**Kick-off: globe table lamp**

Galleries and interior decorators ask us for a studio lamp for bedside and side tables. It is a large glowing glass ball on a straight, mirror-bright metal column, with a few coloured glass beads on both. We plan 150 a year. It is a premium piece: looks and feel come before cost.

**Looks and size**
- Ball at least 200 mm across and over twice the column's width. Column at least 2.5 times as tall as wide, straight to the table, no wider foot.
- At most 270 mm wide, 600 mm high and 5.5 kg.
- The ball glows evenly. From the front, no screws, cord or switch show.

**Use**
- Stays upright on a 12° slope in any direction, and doesn't scratch the table.
- The user changes the bulb without tools. It is a standard household bulb: E27 cap, 60 mm across, 108 mm long.
- The ball can be held in the hand straight after an evening's use.
- People will pick the lamp up by the ball. That grip must bear four times the weight hanging below it.
- Any bead takes a 50 N pull. A bead on the column also takes 100 N pressed down on it.
- The bulb's socket takes 50 N sideways at its mouth.

**Electrical**
- UK mains, 230 V, BS 1363 plug, its own on/off switch, dry rooms only.
- A 60 N tug on the cord must not reach a terminal.
- Metal that can be touched stays safe if a live core comes loose.

**Making it**

We have a small metal shop with lathes, mills, sheet rolling, spinning, a press brake, welding and polishing. Regular suppliers do castings, mouldings, plating, powder coating, studio glass, woodwork, cut sheet goods, fasteners and approved electrical parts.

---

**Heavy glass on a slim foot**

The brief puts the heaviest show piece at the top and forbids a wider foot. I choose a 232 mm ball with a 3 mm wall. Its shell weighs about 4π × 114.5² × 3 mm³ × 2.5 g/cm³ = 1.24 kg, centred 402 mm above the table. The column is stock 101.6 mm tube, and its rim stands at 290 mm. That makes the ball 2.28 times the column's width, and the column 2.85 times as tall as wide.

Hollow, this lamp weighs about 3.1 kg with its centre near 285 mm. It would tip at atan(48/285) = 9.6°, because the support radius is 50 mm and the beads pull the centre almost 2 mm off the axis. A hollow column at both limits of proportion, 116 × 290 mm, only reaches about atan(56/280) = 11.3°. So the foot needs weight inside it.

A steel slug, 97.5 × 30 mm, adds 1.75 kg. The centre drops to (3.1 × 285 + 1.75 × 16)/4.85 = 188 mm, now about 1 mm off the axis, and the lamp tips at atan(49/188) = 14.6°. About 14 mm of steel would just reach 12°; 30 mm gives margin and room for two screws, one above the other. Concrete of the same weight would stand 98 mm high and fill the space where the cord comes in.

**A ball that people lift by**

About 3.5 kg hangs on the ball when someone picks the lamp up, so the joint must bear 4 × 35 = 140 N. A ball that rests by its own weight fails at once. A sprung catch that holds 140 N makes the user pull harder than that on glass. Set screws load the neck at points and need a tool. I choose a screw thread, M80 × 2, which engages 7.5 mm, nearly four turns.

Blown glass can't carry that thread, as its neck may be 0.7 mm out on the radius. The neck is therefore bedded in a brass collar with neutral-cure silicone, which yields where a hard cement would strain the glass. The neck is 70 mm outside with a 72 mm lip. The collar's 74 mm socket passes the lip with 1 mm a side, and a 75.5 mm groove keys the silicone round it. Over 10.5 mm of neck the proof load is 140/(π × 70 × 10.5) = 0.06 MPa.

The collar's 63 mm ledge stands inside the glass's 64 mm bore, so the metal normally takes a knock from the bulb first. A 60 mm bulb still passes with 1.5 mm a side. Below the collar, a 2 mm felt cushion is squeezed by 0.3 mm. It keeps the thread flanks pressed together; I estimate about 1 N m of hold.

**One bright column**

Rolled sheet would leave us a weld to dress down the whole mirror face, so the column is stock 304 stainless tube, 1.5 mm thick. A turned 304 cup closes the top and holds the internal thread. Its 2 mm rim lies on the tube's end and its spigot centres it. The two are TIG welded, dressed flush and polished as one, so no plating is needed. The thread lies more than 10 mm inside the weld. Brass is right for the collar because stainless would gall in this cup.

**Beads that can be pulled**

There are five cranberry beads, each 27 mm across: three on the ball and two on the column. The glassblower fuses the three on hot. Their feet are about 25 mm across, so 50 N makes only 0.1 MPa. The two glasses must match in expansion, which the glassblower has yet to confirm.

A column bead bonded straight to the tube would touch the curve along a line, and 100 N down would pry at its 12.4 mm foot with 1,200/187 = 6 MPa. A screw through the bead would clamp the glass. Instead, an M5 stainless stud is tightened bare by two flats on its pin, and the bead is bonded over the pin afterwards. The pin is 5 × 8 mm, so 50 N gives 50/(π × 5 × 8) = 0.4 MPa in the bond. Pressing 100 N on the bead's centre, 12 mm from the pin's root, bends the pin to 1,200/12.3 = 98 MPa.

**Light, cord and earth**

The bulb's round end is centred 8 mm above the ball's centre, and the opal glass spreads the light. A 6 W LED over 0.17 m² of glass warms the surface by roughly 6/(0.17 × 9) = 4 K.

The porcelain E27 holder screws on a hollow M10 × 1 nipple, clamped through the cup's floor. A 50 N push at the holder's mouth acts 75 mm above the clamping nut and gives 3,750/39.3 = 95 MPa at the nipple's thread root.

The cord enters at the back, 40 mm up, just above the ballast. A two-screw clamp on the ballast squeezes its 6.4 mm sheath to 5 mm, and the cord lies slack beyond it. The switch is a rocker in the cord, which keeps the column plain.

Double insulation would need a second barrier round the cores wherever the cord's sheath is stripped. Earthing is simpler: column and cup are one weldment with an earth tag screwed to the cup's floor, and the other touchable metal is screwed to them.

**Making 150 a year**

Nothing here repays a die or mould.
- The tube is sawn, faced and drilled in a jig, so its ends are square and its holes lie square to the wall.
- The cup, collar, ballast and studs are turned. The cup's spigot and thread are cut in one chucking, as are all the collar's faces, so they run true. The cup's thread ends in a relief.
- The ballast is zinc plated.
- Cushion and pad are cut from felt sheet.
- The glass is bought to our sizes. Nipple, holder, bulb, cord set, clamp, grommets and fasteners are standard parts.

**Order of assembly**

1. Weld the cup to the column, dress and polish.
2. Tighten the bare studs, with the nuts held from the open foot. Fit the grommets and feed in the cord.
3. Clamp the nipple, screw down the earth tag, glue in the cushion, then wire and lock the holder.
4. Clamp the cord to the ballast and slide it in. Tighten its two rear screws with tube and ballast standing on a flat plate.
5. Test the wiring, glue on the pad, bond the column beads and fit the bulb.
6. Cement the ball in its collar in a jig, with the beads set to where the thread tightens. Let it cure and screw it in.

**Check against the brief**

- Ball 232 mm (least 200), ratios 2.28 (over 2) and 2.85 (least 2.5), no wider foot: met.
- Width about 240 mm over the beads (limit 270), height 537 mm (600), mass 4.85 kg plus about 0.2 kg of cord, switch and plug (5.5): met.
- 12° slope: met, 14.6° in the worst direction.
- Table: met, the lamp stands only on felt.
- Clean front: met. Screws and cord entry are at the back.
- Even glow and a ball cool enough to hold: to be tested. The 4 K holds for the 6 W bulb supplied. The lamp needs a wattage marking against hotter ones, which isn't in the model yet.
- Bulb change without tools: met. The ball unscrews by hand, and the 60 mm bulb passes the 63 mm ledge.
- Lifting by the ball: 0.06 MPa in the silicone, even with the cord set hanging. The bond and the felt's grip against unscrewing, also once the felt has settled, are to be tested.
- 50 N pull on a bead: 0.4 MPa at most when pulled straight out. A sideways pull also bends the joint, so this is to be tested.
- 100 N down on a column bead: 98 MPa in the pin, whose steel yields at about 190. Its flattened tip presses the glass at roughly 20 MPa, so the tension round the drilled hole must be worked out, and this is to be tested.
- Socket push: 95 MPa in the nipple, against about 235 at yield for mild steel; the bought holder's own thread is to be tested.
- 230 V, BS 1363 plug and own switch: met, with holder, switch and plug rated 250 V. Dry rooms: met, IP20.
- 60 N cord tug and earth path: to be tested.
- Cost: not costed.

I accept three trade-offs. The ball must be unscrewed and can't simply be lifted off. The cord leaves 40 mm above the table, so it shows from behind. A spare ball comes with its own collar, and its beads must be set to the lamp it goes on.

design.py (build123d, millimetres) builds the pieces and their assembly, and ends with product, the parts list, where each made piece names the folder of its shop programs.

FILE: design.py
"""Globe table lamp: an opal glass ball with cranberry beads on a mirror-polished column."""
from math import cos, radians, sin, sqrt

from build123d import *


# Column
TOP = 290
COLUMN_D, COLUMN_EDGE = 101.6, 0.5
COLUMN_WALL = 1.5
PAD_D, PAD_T = 100, 1
COLUMN_R = COLUMN_D / 2
BORE_R = COLUMN_R - COLUMN_WALL
REAR = 90  # bearing of the cord's entry and the ballast's screws

GLOBE_R, GLOBE_Z = 116, 402
GLASS_T, NECK_R, NECK_BLEND, LIP_R = 3, 35, 2, 1  # wall, neck and the lip's round
BEAD_R, GLOBE_BEAD_RISE, COLUMN_BEAD_RISE = 13.5, 4, 12  # a bead's centre lies so far above its foot
NIB_R, NIB_ANGLE = 7, 35  # the point where a fused bead was drawn off its rod
GLOBE_BEADS = [(0, 90), (-107, -25), (17, 24)]  # bearing, elevation
COLUMN_BEADS = [(-76, 223), (-22, 68)]  # bearing, height
BEAD_HOLE, BEAD_HOLE_DEPTH = 5.2, 8.2

# Bead stud, M5: the nut draws its flange against the wall, and two flats on its pin take a spanner
STUD_D, STUD_PITCH, STUD_L, STUD_PLAIN, STUD_CHAMFER, STUD_HOLE = 5, 0.8, 12, 1.5, 0.6, 5.5
STUD_FLANGE_D, STUD_FLANGE_T, PIN_D, PIN_L, PIN_FLATS, PIN_FLAT_L = 10, 1.5, 5, 8, 4, 5

# Seat cup: its rim lies on the tube's end, its spigot centres it, and the globe screws into it
SEAT_D, SEAT_PITCH, SEAT_PLAY = 80, 2, 0.2  # ISO 261 M80 x 2, cut free to run by hand
CUP_D, CUP_DEPTH, FLOOR_T, RIM_T, SPIGOT_D, SPIGOT_L = 88, 15, 4, 2, 98.2, 2
RELIEF_D, RELIEF_L, MOUTH_L = 80.5, 4, 3
NIPPLE_HOLE, EARTH_AT, EARTH_HOLE_AT, EARTH_HOLE = 10.5, (-14, 20), (16, 20), 6
FLOOR_Z = TOP - CUP_DEPTH
COLUMN_H = TOP - RIM_T - PAD_T
CUSHION_BORE, CUSHION_D, CUSHION_T, CUSHION_SQUEEZE = 68, 79.5, 2, 0.3  # its friction keeps the globe tight

# Collar: the neck is bedded in it, with the cement keyed between lip and groove; its ledge guards the glass
COLLAR_H, COLLAR_BAND, PILOT_D, PILOT_L, LEDGE_BORE, LEDGE_T = 13, 1.5, 77.5, 1.5, 63, 1.5
SOCKET_D, GROOVE_D, GROOVE_L, CEMENT_BED = 74, 75.5, 6, 1
THREAD_START = PILOT_L + (SEAT_D - PILOT_D) / 2
COLLAR_Z = FLOOR_Z + CUSHION_T - CUSHION_SQUEEZE
LIP_Z = COLLAR_Z + LEDGE_T + CEMENT_BED + LIP_R

# Ballast: two screws draw it against the rear wall, and it carries the cord clamp
BALLAST_D, BALLAST_H, BALLAST_CHAMFER, BALLAST_SCREWS_AT = 97.5, 30, 1, (7, 23)
SCREW_D, SCREW_PITCH, SCREW_HOLE, TAP_DEPTH = 4, 0.7, 4.5, 13  # M4
BALLAST_Y = BORE_R - BALLAST_D / 2
CLAMP_Y, CLAMP_L, CLAMP_W, CLAMP_H, CLAMP_SPAN, CLAMP_OPENING = 18, 28, 10, 6, 18, (8, 5)  # one of its two jaws
CLAMP_Z = PAD_T + BALLAST_H + CLAMP_H

# Grommets
GROMMET_Z, GROMMET_HOLE, GROMMET_GROOVE, GROMMET_LIP = 40, 11, 2, 1.5

# Electrical parts
NIPPLE_D, NIPPLE_BORE, NIPPLE_L, NIPPLE_Z = 10, 7, 50, 255  # M10 x 1 lamp tube
SLEEVE_D, SLEEVE_BORE, SLEEVE_L, SLEEVE_COLLAR_D, SLEEVE_COLLAR_T = 6.7, 5.7, 54, 8.6, 1  # lines the nipple
HOLDER_D, HOLDER_H, HOLDER_THREAD_L, TERMINAL_X, TERMINAL_Z = 46, 59, 8, 8, 22
E27_D, E27_PITCH, E27_DEPTH, E27_TIP = 26.5, 3.63, 24, 5  # IEC 60061 E27
BULB_D, BULB_H = 60, 108  # IEC 60630 A60
HOLDER_Z = NIPPLE_Z + NIPPLE_L - HOLDER_THREAD_L
BULB_Z = HOLDER_Z + HOLDER_H - E27_DEPTH
CORD_D, CORE_D, BUSH_THREAD_L, TAG_T, TAG_L, TAG_BARREL_R = 6.4, 2.2, 7, 0.8, 16, 1.8
SWITCH_Y, SWITCH_L, SWITCH_W, SWITCH_H, ROCKER_SWING = 170, 64, 28, 20, 16
PLUG_Y, PLUG_L, PLUG_H = 265, 50, 20

# Washers and nuts
WASHER_BORE, WASHER_D, WASHER_T = 5.3, 10, 1
TAG_BORE, TOOTHED_M4_T, TOOTHED_M10_T, NUT_M10_H = 4.3, 0.5, 0.9, 5

UP = (Align.CENTER, Align.CENTER, Align.MIN)
DOWN = (Align.CENTER, Align.CENTER, Align.MAX)


def on_wall(bearing, height, radius):
    """A place on the column whose z axis points outward."""
    return Rot(0, 0, bearing) * Pos(radius, 0, height) * Rot(0, 90, 0)


def seated(diameter):
    """The radius at which a flat face of this diameter lies against the inside of the column."""
    return sqrt(BORE_R**2 - (diameter / 2) ** 2)


def column_holes():
    return [*[(*at, STUD_HOLE) for at in COLUMN_BEADS], (REAR, GROMMET_Z, GROMMET_HOLE),
            *[(REAR, PAD_T + height, SCREW_HOLE) for height in BALLAST_SCREWS_AT]]


def ballast_holes():
    """The mouths of its tapped holes: two in the rim, two on top for the cord clamp."""
    return [*[on_wall(REAR, height, BALLAST_D / 2) for height in BALLAST_SCREWS_AT],
            *[Pos(side * CLAMP_SPAN / 2, CLAMP_Y, BALLAST_H) for side in (-1, 1)]]


def make_column():
    with BuildPart() as column:
        with BuildSketch():
            Circle(COLUMN_R)
            Circle(BORE_R, mode=Mode.SUBTRACT)
        extrude(amount=COLUMN_H)
        fillet(column.edges().group_by(Axis.Z)[0].sort_by(SortBy.RADIUS)[-1], COLUMN_EDGE)
        for bearing, height, d in column_holes():
            with Locations(on_wall(bearing, height - PAD_T, COLUMN_R)):
                Hole(d / 2, 2 * COLUMN_WALL)
    return column.part


def make_seat_cup():
    with BuildPart() as cup:
        Cylinder(COLUMN_R, RIM_T, align=DOWN)
        fillet(cup.edges().sort_by(Axis.Z)[-1], COLUMN_EDGE)
        Cylinder(SPIGOT_D / 2, RIM_T + SPIGOT_L, align=DOWN)
        Cylinder(CUP_D / 2, CUP_DEPTH + FLOOR_T, align=DOWN)
        CounterBoreHole(SEAT_D / 2, RELIEF_D / 2, MOUTH_L, CUP_DEPTH)
        with Locations((0, 0, -CUP_DEPTH)):
            Cylinder(RELIEF_D / 2, RELIEF_L, align=UP, mode=Mode.SUBTRACT)
            Hole(NIPPLE_HOLE / 2)
            with Locations(EARTH_AT):
                Hole(SCREW_D / 2)
            with Locations(EARTH_HOLE_AT):
                Hole(EARTH_HOLE / 2)
    return cup.part


def make_cushion():
    return make_ring(CUSHION_BORE, CUSHION_D, CUSHION_T)


def make_collar():
    with BuildPart() as collar:
        with BuildSketch(Plane.XZ):
            Polygon((0, 0), (PILOT_D / 2, 0), (PILOT_D / 2, PILOT_L), (SEAT_D / 2, THREAD_START), (SEAT_D / 2, COLLAR_H),
                    (0, COLLAR_H), align=None)
        revolve(axis=Axis.Z)
        Hole(LEDGE_BORE / 2)
        with Locations((0, 0, LEDGE_T)):
            Cylinder(SOCKET_D / 2, COLLAR_H, align=UP, mode=Mode.SUBTRACT)
            Cylinder(GROOVE_D / 2, GROOVE_L, align=UP, mode=Mode.SUBTRACT)
    return collar.part


def make_cement():
    """Fills the collar round the neck."""
    glass = Pos(0, 0, GLOBE_Z - COLLAR_Z) * make_globe()
    with BuildPart() as cement:
        with Locations((0, 0, LEDGE_T)):
            Cylinder(SOCKET_D / 2, COLLAR_H - LEDGE_T, align=UP)
            Cylinder(GROOVE_D / 2, GROOVE_L, align=UP)
        Hole(NECK_R - GLASS_T)
        add(glass, mode=Mode.SUBTRACT)
    return cement.part


def make_ballast():
    with BuildPart() as ballast:
        Cylinder(BALLAST_D / 2, BALLAST_H, align=UP)
        chamfer(ballast.edges().filter_by(GeomType.CIRCLE), BALLAST_CHAMFER)
        with Locations(*ballast_holes()):
            Hole(SCREW_D / 2, TAP_DEPTH)
    return ballast.part


def make_pad():
    with BuildPart() as pad:
        Cylinder(PAD_D / 2, PAD_T, align=UP)
    return pad.part


def make_bead_stud():
    tip = STUD_FLANGE_T + PIN_L
    with BuildPart() as stud:
        Cylinder(STUD_FLANGE_D / 2, STUD_FLANGE_T, align=UP)
        Cylinder(PIN_D / 2, tip, align=UP)
        Cylinder(STUD_D / 2, STUD_L, align=DOWN)
        chamfer(stud.edges().sort_by(Axis.Z)[0], STUD_CHAMFER)
        with Locations(*[(0, side * (PIN_FLATS + PIN_D) / 2, tip) for side in (-1, 1)]):
            Box(PIN_D, PIN_D, PIN_FLAT_L, align=DOWN, mode=Mode.SUBTRACT)
    return stud.part


def make_globe():
    lip = LIP_Z - GLOBE_Z
    with BuildPart() as globe:
        with BuildSketch(Plane.XZ) as section:
            Circle(GLOBE_R)
            with Locations((0, lip)):
                Rectangle(2 * NECK_R, -lip, align=(Align.CENTER, Align.MIN))
                SlotCenterToCenter(2 * NECK_R, 2 * LIP_R)
            Circle(GLOBE_R - GLASS_T, mode=Mode.SUBTRACT)
            Rectangle(2 * (NECK_R - GLASS_T), GLOBE_Z, align=(Align.CENTER, Align.MAX), mode=Mode.SUBTRACT)
            split(bisect_by=Plane.YZ)
            fillet(section.vertices().filter_by_position(Axis.Y, TOP - GLOBE_Z, 0).filter_by_position(Axis.X, GLASS_T, NECK_R + LIP_R), NECK_BLEND)
        revolve(axis=Axis.Z)
    return globe.part


def make_globe_bead():
    """A gather fused on the globe and drawn off to a nib."""
    nib_z = GLOBE_BEAD_RISE + (BEAD_R - NIB_R) / cos(radians(NIB_ANGLE))
    with BuildPart() as bead:
        with BuildSketch(Plane.XZ):
            with BuildLine():
                ball = CenterArc((0, GLOBE_BEAD_RISE), BEAD_R, -90, 180 - NIB_ANGLE)
                nib = CenterArc((0, nib_z), NIB_R, 90 - NIB_ANGLE, NIB_ANGLE)
                Line(ball @ 1, nib @ 0)
                Line(nib @ 1, ball @ 0)
            make_face()
            with Locations((0, -GLOBE_R)):
                Circle(GLOBE_R, mode=Mode.SUBTRACT)
        revolve(axis=Axis.Z)
    return bead.part


def make_column_bead():
    with BuildPart() as bead:
        with Locations((0, 0, COLUMN_BEAD_RISE)):
            Sphere(BEAD_R)
        split(bisect_by=Plane.XY)
        Hole(BEAD_HOLE / 2, BEAD_HOLE_DEPTH)
    return bead.part


def make_lampholder():
    """E27 porcelain holder with an M10 x 1 entry; its two terminals hang in the wiring room."""
    room_top = TERMINAL_Z + 6
    with BuildPart() as holder:
        with BuildSketch(Plane.XZ):
            Polygon((NIPPLE_D / 2, 0), (14, 0), (HOLDER_D / 2, room_top), (HOLDER_D / 2, HOLDER_H), (E27_D / 2, HOLDER_H),
                    (E27_D / 2, HOLDER_H - E27_DEPTH), (0, HOLDER_H - E27_DEPTH), (0, room_top), (17, room_top),
                    (11, HOLDER_THREAD_L), (NIPPLE_D / 2, HOLDER_THREAD_L), align=None)
        revolve(axis=Axis.Z)
        with Locations((TERMINAL_X, 0, TERMINAL_Z), (-TERMINAL_X, 0, TERMINAL_Z)):
            Box(6, 6, room_top - TERMINAL_Z, align=UP)
    return holder.part


def make_bulb():
    with BuildPart() as bulb:
        with BuildSketch(Plane.XZ):
            with BuildLine():
                Polyline((0, BULB_H), (0, 0), (5, 0), (E27_D / 2, E27_TIP), (E27_D / 2, E27_DEPTH + 3))
                ball = CenterArc((0, BULB_H - BULB_D / 2), BULB_D / 2, -25, 115)
                Line((E27_D / 2, E27_DEPTH + 3), ball @ 0)
            make_face()
        revolve(axis=Axis.Z)
    return bulb.part


def make_ring(bore, outside, height):
    """Washers, the cushion and the nipple."""
    with BuildPart() as ring:
        Cylinder(outside / 2, height, align=UP)
        Hole(bore / 2)
    return ring.part


def make_insulating_sleeve():
    """Its collar is trapped between the nipple's end and the bush."""
    with BuildPart() as sleeve:
        Cylinder(SLEEVE_D / 2, SLEEVE_L, align=UP)
        Cylinder(SLEEVE_COLLAR_D / 2, SLEEVE_COLLAR_T, align=DOWN)
        Hole(SLEEVE_BORE / 2)
    return sleeve.part


def make_nipple_bush():
    with BuildPart() as bush:
        with Locations((0, 0, BUSH_THREAD_L)):
            Cylinder(6.5, BUSH_THREAD_L + 2, align=DOWN)
            CounterBoreHole(SLEEVE_BORE / 2, NIPPLE_D / 2, BUSH_THREAD_L)
    return bush.part


def make_nut(thread, flats, height, collar=0):
    with BuildPart() as nut:
        with BuildSketch():
            RegularPolygon(flats / 2, 6, major_radius=False)
        extrude(amount=height)
        if collar:
            Cylinder(0.45 * flats, height + collar, align=UP)
        Hole(thread / 2)
    return nut.part


def make_button_screw(length):
    """M4"""
    with BuildPart() as screw:
        with BuildSketch(Plane.XZ):
            with BuildLine():
                Polyline((1.55, 2.2), (0, 2.2), (0, 0), (3.8, 0), (3.8, 0.35))
                RadiusArc((1.55, 2.2), (3.8, 0.35), 4.5)
            make_face()
        revolve(axis=Axis.Z)
        Cylinder(SCREW_D / 2, length, align=DOWN)
        with BuildSketch(Plane.XY.offset(2.2)):
            RegularPolygon(1.25, 6, major_radius=False)
        extrude(amount=-1.3, mode=Mode.SUBTRACT)
    return screw.part


def make_grommet(hole, groove):
    with BuildPart() as grommet:
        with Locations((0, 0, -groove / 2)):
            Cylinder(hole / 2 + GROMMET_LIP, groove + 2 * GROMMET_LIP)
            fillet(grommet.edges().filter_by(GeomType.CIRCLE), 1)
            Cylinder(hole, groove, mode=Mode.SUBTRACT)
            Cylinder(hole / 2, groove)
        Hole(hole / 2 - GROMMET_LIP)
    return grommet.part


def make_cord_clamp():
    """One jaw. Screwed face to face, the two squeeze the sheath by a fifth."""
    with BuildPart() as jaw:
        with BuildSketch():
            SlotOverall(CLAMP_L, CLAMP_W)
        extrude(amount=CLAMP_H)
        with BuildSketch(Plane.XZ):
            SlotOverall(*CLAMP_OPENING)
        extrude(amount=CLAMP_W, both=True, mode=Mode.SUBTRACT)
        with GridLocations(CLAMP_SPAN, 0, 2, 1):
            Hole(SCREW_HOLE / 2)
    return jaw.part


def make_earth_tag():
    with BuildPart() as tag:
        with BuildSketch():
            Circle(4)
            Rectangle(TAG_L, 4, align=(Align.MIN, Align.CENTER))
            Circle(TAG_BORE / 2, mode=Mode.SUBTRACT)
        extrude(amount=TAG_T)
        with BuildSketch(Plane.YZ.offset(TAG_L)):
            with Locations((0, TAG_BARREL_R + TAG_T / 2)):
                Circle(TAG_BARREL_R)
        extrude(amount=-6)
    return tag.part


def make_switch_body():
    with BuildPart() as body:
        Box(SWITCH_W, SWITCH_L, SWITCH_H, align=UP)
        fillet(body.edges().filter_by(Axis.Z), 9)
        fillet(body.edges().group_by(Axis.Z)[-1], 3)
        with Locations((0, 0, SWITCH_H)):
            Box(12.4, 23, 9, align=DOWN, mode=Mode.SUBTRACT)
    return body.part


def make_switch_rocker():
    with BuildPart() as rocker:
        with BuildSketch(Plane.YZ):
            Polygon((-10, -3), (10, -3), (10, 6), (0, 4.5), (-10, 6), align=None)
        extrude(amount=6.15, both=True)
    return rocker.part


def make_plug():
    """BS 1363, lying on its back."""
    with BuildPart() as plug:
        with BuildSketch() as outline:
            Trapezoid(56, PLUG_L, 78)
            fillet(outline.vertices(), 8)
        extrude(amount=PLUG_H)
        fillet(plug.edges().group_by(Axis.Z)[0], 3)
        with Locations((11.1, -9, PLUG_H), (-11.1, -9, PLUG_H)):
            Box(6.35, 4, 17.7, align=UP)
        with Locations((0, 13.2, PLUG_H)):
            Box(4, 8, 22.7, align=UP)
    return plug.part


if __name__ == "__main__":
    stud, globe_bead, column_bead, jaw = make_bead_stud(), make_globe_bead(), make_column_bead(), make_cord_clamp()
    ballast_screw, clamp_screw = make_button_screw(12), make_button_screw(20)
    washer, nut = make_ring(WASHER_BORE, WASHER_D, WASHER_T), make_nut(STUD_D, 8, 4.7, collar=1.5)
    nipple_washer, nipple_nut = make_ring(NIPPLE_HOLE, 18, TOOTHED_M10_T), make_nut(NIPPLE_D, 16, NUT_M10_H)
    flip = Rot(180, 0, 0)
    under_floor, under_holder = FLOOR_Z - FLOOR_T - TOOTHED_M10_T, HOLDER_Z - TOOTHED_M10_T
    nut_heights = (under_floor - NUT_M10_H, FLOOR_Z + TOOTHED_M10_T, under_holder - NUT_M10_H)
    tag_z, clamp_y = FLOOR_Z + TOOTHED_M4_T, BALLAST_Y + CLAMP_Y
    rocker_at = (0, SWITCH_Y, SWITCH_H - 2)
    assembly = Compound(children=[
        Pos(0, 0, PAD_T) * make_column(),  # Column-1
        Pos(0, 0, TOP) * make_seat_cup(),  # Seat cup-1
        Pos(0, 0, FLOOR_Z) * make_cushion(),  # Cushion-1
        Pos(0, BALLAST_Y, PAD_T) * make_ballast(),  # Ballast-1
        *[on_wall(REAR, PAD_T + height, COLUMN_R) * ballast_screw for height in BALLAST_SCREWS_AT],  # Ballast screw
        Pos(0, 0, 0) * make_pad(),  # Pad-1
        *[on_wall(*at, COLUMN_R + STUD_FLANGE_T) * column_bead for at in COLUMN_BEADS],  # Column bead
        *[on_wall(*at, COLUMN_R) * stud for at in COLUMN_BEADS],  # Bead stud
        *[on_wall(*at, seated(WASHER_D)) * flip * washer for at in COLUMN_BEADS],  # Washer
        *[on_wall(*at, seated(WASHER_D) - WASHER_T) * flip * nut for at in COLUMN_BEADS],  # Stud nut
        Pos(0, 0, NIPPLE_Z) * make_ring(NIPPLE_BORE, NIPPLE_D, NIPPLE_L),  # Nipple-1
        *[Pos(0, 0, z) * nipple_washer for z in (under_floor, FLOOR_Z, under_holder)],  # Nipple washer
        *[Pos(0, 0, z) * nipple_nut for z in nut_heights],  # Nipple nut
        Pos(0, 0, NIPPLE_Z - SLEEVE_COLLAR_T) * make_nipple_bush(),  # Nipple bush-1
        Pos(0, 0, NIPPLE_Z) * make_insulating_sleeve(),  # Insulating sleeve-1
        Pos(0, 0, HOLDER_Z) * make_lampholder(),  # Lampholder-1
        Pos(0, 0, BULB_Z) * make_bulb(),  # Bulb-1
        on_wall(REAR, GROMMET_Z, COLUMN_R) * make_grommet(GROMMET_HOLE, GROMMET_GROOVE),  # Grommet-1
        Pos(*EARTH_HOLE_AT, FLOOR_Z) * make_grommet(EARTH_HOLE, FLOOR_T),  # Earth grommet-1
        *[Pos(0, clamp_y, CLAMP_Z) * Rot(angle, 0, 0) * jaw for angle in (180, 0)],  # Cord clamp
        *[Pos(side * CLAMP_SPAN / 2, clamp_y, CLAMP_Z + CLAMP_H) * clamp_screw for side in (-1, 1)],  # Clamp screw
        Pos(*EARTH_AT, FLOOR_Z) * make_ring(TAG_BORE, 8, TOOTHED_M4_T),  # Earth washer-1
        Pos(*EARTH_AT, tag_z) * make_earth_tag(),  # Earth tag-1
        Pos(*EARTH_AT, tag_z + TAG_T) * make_button_screw(6),  # Earth screw-1
        Pos(0, SWITCH_Y, 0) * make_switch_body(),  # Switch body-1
        Pos(rocker_at) * Rot(-ROCKER_SWING / 2, 0, 0) * make_switch_rocker(),  # Switch rocker-1
        Pos(0, PLUG_Y, 0) * make_plug(),  # Plug-1
        Pos(0, 0, GLOBE_Z) * make_globe(),  # Globe-1
        *[Pos(0, 0, GLOBE_Z) * Rot(0, 0, b) * Rot(0, 90 - e, 0) * Pos(0, 0, GLOBE_R) * globe_bead for b, e in GLOBE_BEADS],  # Globe bead
        Pos(0, 0, COLLAR_Z) * make_collar(),  # Collar-1
        Pos(0, 0, COLLAR_Z) * make_cement(),  # Cement-1
    ])

    def outward(bearing, way=1):
        return [way * cos(radians(bearing)), way * sin(radians(bearing)), 0]

    def thread(male, d, pitch, start, end):
        return {"male": male, "d": d, "pitch": pitch, "from": [0, 0, start], "to": [0, 0, end]}

    def put(way, travel, *copies):
        return {"put": list(copies), "from": way, "travel": travel}

    def cable(d, colour, *points):
        return {"d": d, "finish": f"{colour} plastic", "through": [["base", list(at), way] for at, way in points]}

    above, below, inward = [0, 0, 1], [0, 0, -1], [0, -1, 0]
    sheath_end = NIPPLE_Z - 45
    unscrewed = 360 * (TOP - MOUTH_L - COLLAR_Z) / SEAT_PITCH
    glass = ["Globe-1", *[f"Globe bead-{n + 1}" for n in range(len(GLOBE_BEADS))]]
    globe = {"bought": "blown opal glass globe 232 with lipped neck and three hot-fused beads", "material": "glass"}
    cranberry = {"finish": "#8e1238 gloss", "material": "glass"}  # the beads are translucent
    switch = {"bought": "inline rocker cord switch 250 V 6 A, in the live core, earth and neutral through", "finish": "black plastic", "material": "PC"}
    product = {
        "name": "Globe table lamp",
        "yearly": 150,
        "pieces": {
            # Column and cup are mirror polished, not plated
            "Column": {"folder": "column", "material": "stainless steel 304", "finish": "chrome"},
            "Seat cup": {"folder": "seat_cup", "material": "stainless steel 304", "finish": "chrome",
                         "threads": [thread(False, SEAT_D, SEAT_PITCH, -MOUTH_L, RELIEF_L - CUP_DEPTH)]},
            "Collar": {"folder": "collar", "material": "brass C360", "finish": "brass",
                       "threads": [thread(True, SEAT_D, SEAT_PITCH, THREAD_START, COLLAR_H - COLLAR_BAND)]},
            "Cushion": {"folder": "cushion", "material": "felt", "finish": "dark grey felt"},
            "Ballast": {"folder": "ballast", "material": "mild steel S235", "finish": "zinc steel"},
            "Pad": {"folder": "pad", "material": "felt", "finish": "dark grey felt"},
            "Bead stud": {"folder": "bead_stud", "material": "stainless steel 303", "finish": "stainless steel",
                          "threads": [thread(True, STUD_D, STUD_PITCH, -STUD_PLAIN, -STUD_L)]},
            # The glass comes from a glassblower, made to these sizes; the globe and its beads are annealed as one
            "Globe": {**globe, "finish": "#ffe9a8 opal"},
            "Globe bead": {**globe, **cranberry},
            "Column bead": {"bought": "glass bead 27, half drilled", **cranberry},
            "Cement": {"bought": "neutral-cure silicone adhesive, pourable", "finish": "#ffe9a8 rubber", "material": "silicone"},
            "Ballast screw": {"bought": "ISO7380 M4x12", "finish": "stainless steel"},
            "Washer": {"bought": "ISO7089 M5"},
            "Stud nut": {"bought": "ISO7040 M5"},
            "Nipple": {"bought": "threaded lamp tube M10x1 x 50", "finish": "zinc steel", "material": "steel",
                       "threads": [thread(True, NIPPLE_D, 1, 0, NIPPLE_L)]},
            "Nipple washer": {"bought": "toothed lock washer DIN 6797 A10.5", "finish": "zinc steel", "material": "steel"},

            "Nipple nut": {"bought": "ISO4035 M10x1"},
            "Nipple bush": {"bought": "nylon cord bush M10x1", "finish": "white plastic", "material": "PA6",
                            "threads": [thread(False, NIPPLE_D, 1, 0, BUSH_THREAD_L)]},
            "Insulating sleeve": {"bought": "nylon insulating sleeve with collar for M10x1 tube, cut to length", "finish": "white plastic", "material": "PA6"},
            "Lampholder": {"bought": "E27 porcelain lampholder 250 V 4 A, M10x1 entry", "finish": "white porcelain", "material": "porcelain", "grams": 130,
                           "threads": [thread(False, NIPPLE_D, 1, 0, HOLDER_THREAD_L),
                                       thread(False, E27_D, E27_PITCH, HOLDER_H - E27_DEPTH, HOLDER_H)]},
            "Bulb": {"bought": "LED bulb A60 E27 230 V 6 W 2700 K", "finish": "white plastic", "material": "PC", "grams": 35,
                     "threads": [thread(True, E27_D, E27_PITCH, E27_TIP, E27_DEPTH)]},
            "Grommet": {"bought": "open grommet, bore 8, for an 11 hole", "finish": "black rubber", "material": "rubber"},
            "Earth grommet": {"bought": "open grommet, bore 3, for a 6 hole", "finish": "black rubber", "material": "rubber"},
            "Cord clamp": {"bought": "jaw of a two-screw nylon cord clamp, for cord of 6 to 8", "finish": "white plastic", "material": "PA6"},
            "Clamp screw": {"bought": "ISO7380 M4x20", "finish": "stainless steel"},
            "Earth washer": {"bought": "toothed lock washer DIN 6797 A4.3", "finish": "stainless steel", "material": "stainless steel"},
            "Earth tag": {"bought": "crimp ring terminal M4", "finish": "tin", "material": "copper"},
            "Earth screw": {"bought": "ISO7380 M4x6", "finish": "stainless steel"},
            "Switch body": {**switch, "grams": 22},
            "Switch rocker": {**switch, "grams": 2},
            "Plug": {"bought": "BS 1363 mains plug 250 V with 3 A fuse", "finish": "black plastic", "material": "PC", "grams": 45},
        },
        "bodies": {"base": ["Column-1"], "globe": [*glass, "Collar-1", "Cement-1"], "bulb": ["Bulb-1"], "rocker": ["Switch rocker-1"]},
        "joins": [
            ["Seat cup-1", "Column-1", "weld"],  # TIG, dressed flush
            *[[bead, "Globe-1", "weld"] for bead in glass[1:]],  # fused at the furnace
            *[["Cement-1", copy, "glue"] for copy in ("Globe-1", "Collar-1")],
            *[[f"Column bead-{n}", f"Bead stud-{n}", "glue"] for n in (1, 2)],  # clear epoxy
            ["Cushion-1", "Seat cup-1", "glue"], ["Pad-1", "Ballast-1", "glue"],
            ["Grommet-1", "Column-1", "snap"], ["Earth grommet-1", "Seat cup-1", "snap"],
        ],
        "joints": [
            {"name": "unscrew", "type": "screw", "on": "base", "moves": "globe", "at": [0, 0, TOP], "axis": above, "pitch": SEAT_PITCH,
             "range": [0, unscrewed], "comes_out": True, "holds_by": ["Cushion-1", "Collar-1"]},
            {"name": "relamp", "type": "screw", "on": "base", "moves": "bulb", "at": [0, 0, BULB_Z], "axis": above, "pitch": E27_PITCH,
             "range": [0, 360 * (E27_DEPTH - E27_TIP) / E27_PITCH], "comes_out": True, "after": {"unscrew": unscrewed}},
            {"name": "switch", "type": "hinge", "on": "base", "moves": "rocker", "at": rocker_at, "axis": [1, 0, 0], "range": [0, ROCKER_SWING]},
        ],
        "stops": [{"joint": "unscrew", "at": 0, "between": ["Collar-1", "Cushion-1"]}],
        "cables": [
            # 3 x 0.75 mm2 cord, 2 m long, drawn short
            cable(CORD_D, "black", ((0, PLUG_Y - PLUG_L / 2, PLUG_H / 2), inward), ((0, SWITCH_Y + SWITCH_L / 2, SWITCH_H / 2), inward)),
            # Beyond the clamp it lies slack, so that the ballast can be drawn out and no pull reaches a terminal
            cable(CORD_D, "black", ((0, SWITCH_Y - SWITCH_L / 2, SWITCH_H / 2), inward), ((0, COLUMN_R + 5, GROMMET_Z), inward),
                  ((0, clamp_y + CLAMP_W, CLAMP_Z), inward), ((0, clamp_y - CLAMP_W, CLAMP_Z), inward), ((0, -36, 75), above),
                  ((0, 0, 105), outward(REAR)), ((0, 36, 135), above), ((0, 0, sheath_end), above)),
            # Live runs up the nipple to the terminal of the holder's centre contact, neutral to that of its side contact
            *[cable(CORE_D, colour, ((side * 1.3, 0, sheath_end), above), ((side * 1.3, 0, NIPPLE_Z + SLEEVE_L), above),
                    ((side * TERMINAL_X, 0, HOLDER_Z + TERMINAL_Z), above)) for colour, side in (("brown", 1), ("blue", -1))],
            # Earth has a loop of slack, so that it is strained last; its core is green and yellow
            cable(CORE_D, "green", ((0, 2, sheath_end), above), ((-25, 15, sheath_end + 25), above),
                  ((*EARTH_HOLE_AT, FLOOR_Z - 10), above), ((*EARTH_HOLE_AT, FLOOR_Z + 3), above),
                  ((EARTH_AT[0] + TAG_L, EARTH_AT[1], tag_z + TAG_BARREL_R), [-1, 0, 0])),
        ],
        "order": [
            {"put": ["Column-1"]},
            put(above, 25, "Seat cup-1"),  # the polish follows the weld
            # Each bare stud is turned by its flats into its nut, which a long ring spanner holds still from the foot
            *[step for n, (bearing, height) in enumerate(COLUMN_BEADS, 1) for step in (
                put(outward(bearing), 15, f"Bead stud-{n}"),
                *[{"put": [f"{piece}-{n}"], "path": [outward(bearing, -40), [0, 0, -height - 10]]} for piece in ("Washer", "Stud nut")])],
            put(outward(REAR), 10, "Grommet-1"),
            put(above, 25, "Earth grommet-1"),
            {"group": "stem", "steps": [{"put": ["Nipple-1"]}, put(below, 20, "Nipple nut-1"), put(below, 60, "Insulating sleeve-1"),
                                        put(below, 10, "Nipple bush-1"), put(above, 50, "Nipple washer-1")]},
            put(below, 320, "@stem"),
            *[put(above, 40, copy) for copy in ("Nipple washer-2", "Nipple nut-2", "Earth washer-1", "Earth tag-1", "Earth screw-1",
                                                "Cushion-1", "Nipple nut-3", "Nipple washer-3")],
            put(above, 15, "Lampholder-1"),  # its cap goes on first, and its body once it is wired
            {"group": "foot", "steps": [{"put": ["Ballast-1"]}, put(above, 10, "Cord clamp-1"), put(above, 10, "Cord clamp-2"),
                                        put(above, 25, "Clamp screw-1", "Clamp screw-2")]},
            put(below, 50, "@foot"),
            put(outward(REAR), 15, "Ballast screw-1", "Ballast screw-2"),  # tightened with tube and ballast standing on a flat plate
            put(below, 10, "Pad-1"),
            put(above, 30, "Switch body-1", "Switch rocker-1"),
            put(above, 30, "Plug-1"),
            *[put(outward(bearing), 15, f"Column bead-{n}") for n, (bearing, _) in enumerate(COLUMN_BEADS, 1)],
            put(above, 30, "Bulb-1"),
            # A jig holds the globe upright in the collar, its beads set to where the thread tightens, until the cement has cured
            {"group": "shade", "steps": [{"put": ["Collar-1"]}, {"put": ["Cement-1"], "in_place": "poured"}, put(above, 15, *glass)]},
            put(above, BULB_Z + BULB_H - FLOOR_Z, "@shade"),
        ],
        "show": [{"move": {"unscrew": 720}, "seconds": 1.5}, {"move": {"unscrew": 0}, "seconds": 1.5},
                 {"move": {"switch": ROCKER_SWING}, "seconds": 0.5}, {"light": True, "seconds": 2.5}],
        "spec": {"volts": 230, "watts": 6, "ip": 20, "size": [None, None, 535], "grams": 4900,
                 "loads": [*[{"on": f"Column bead-{n}", "newtons": 50, "way": outward(b)} for n, (b, _) in enumerate(COLUMN_BEADS, 1)],
                           *[{"on": f"Column bead-{n}", "newtons": 100, "way": below} for n in (1, 2)],
                           {"on": "Lampholder-1", "newtons": 50, "way": [1, 0, 0]},
                           {"on": "Globe-1", "newtons": 140, "way": above},  # four times the weight that hangs on it when carried
                           {"on": "Cord clamp-2", "newtons": 60, "way": outward(REAR)}]},
    }
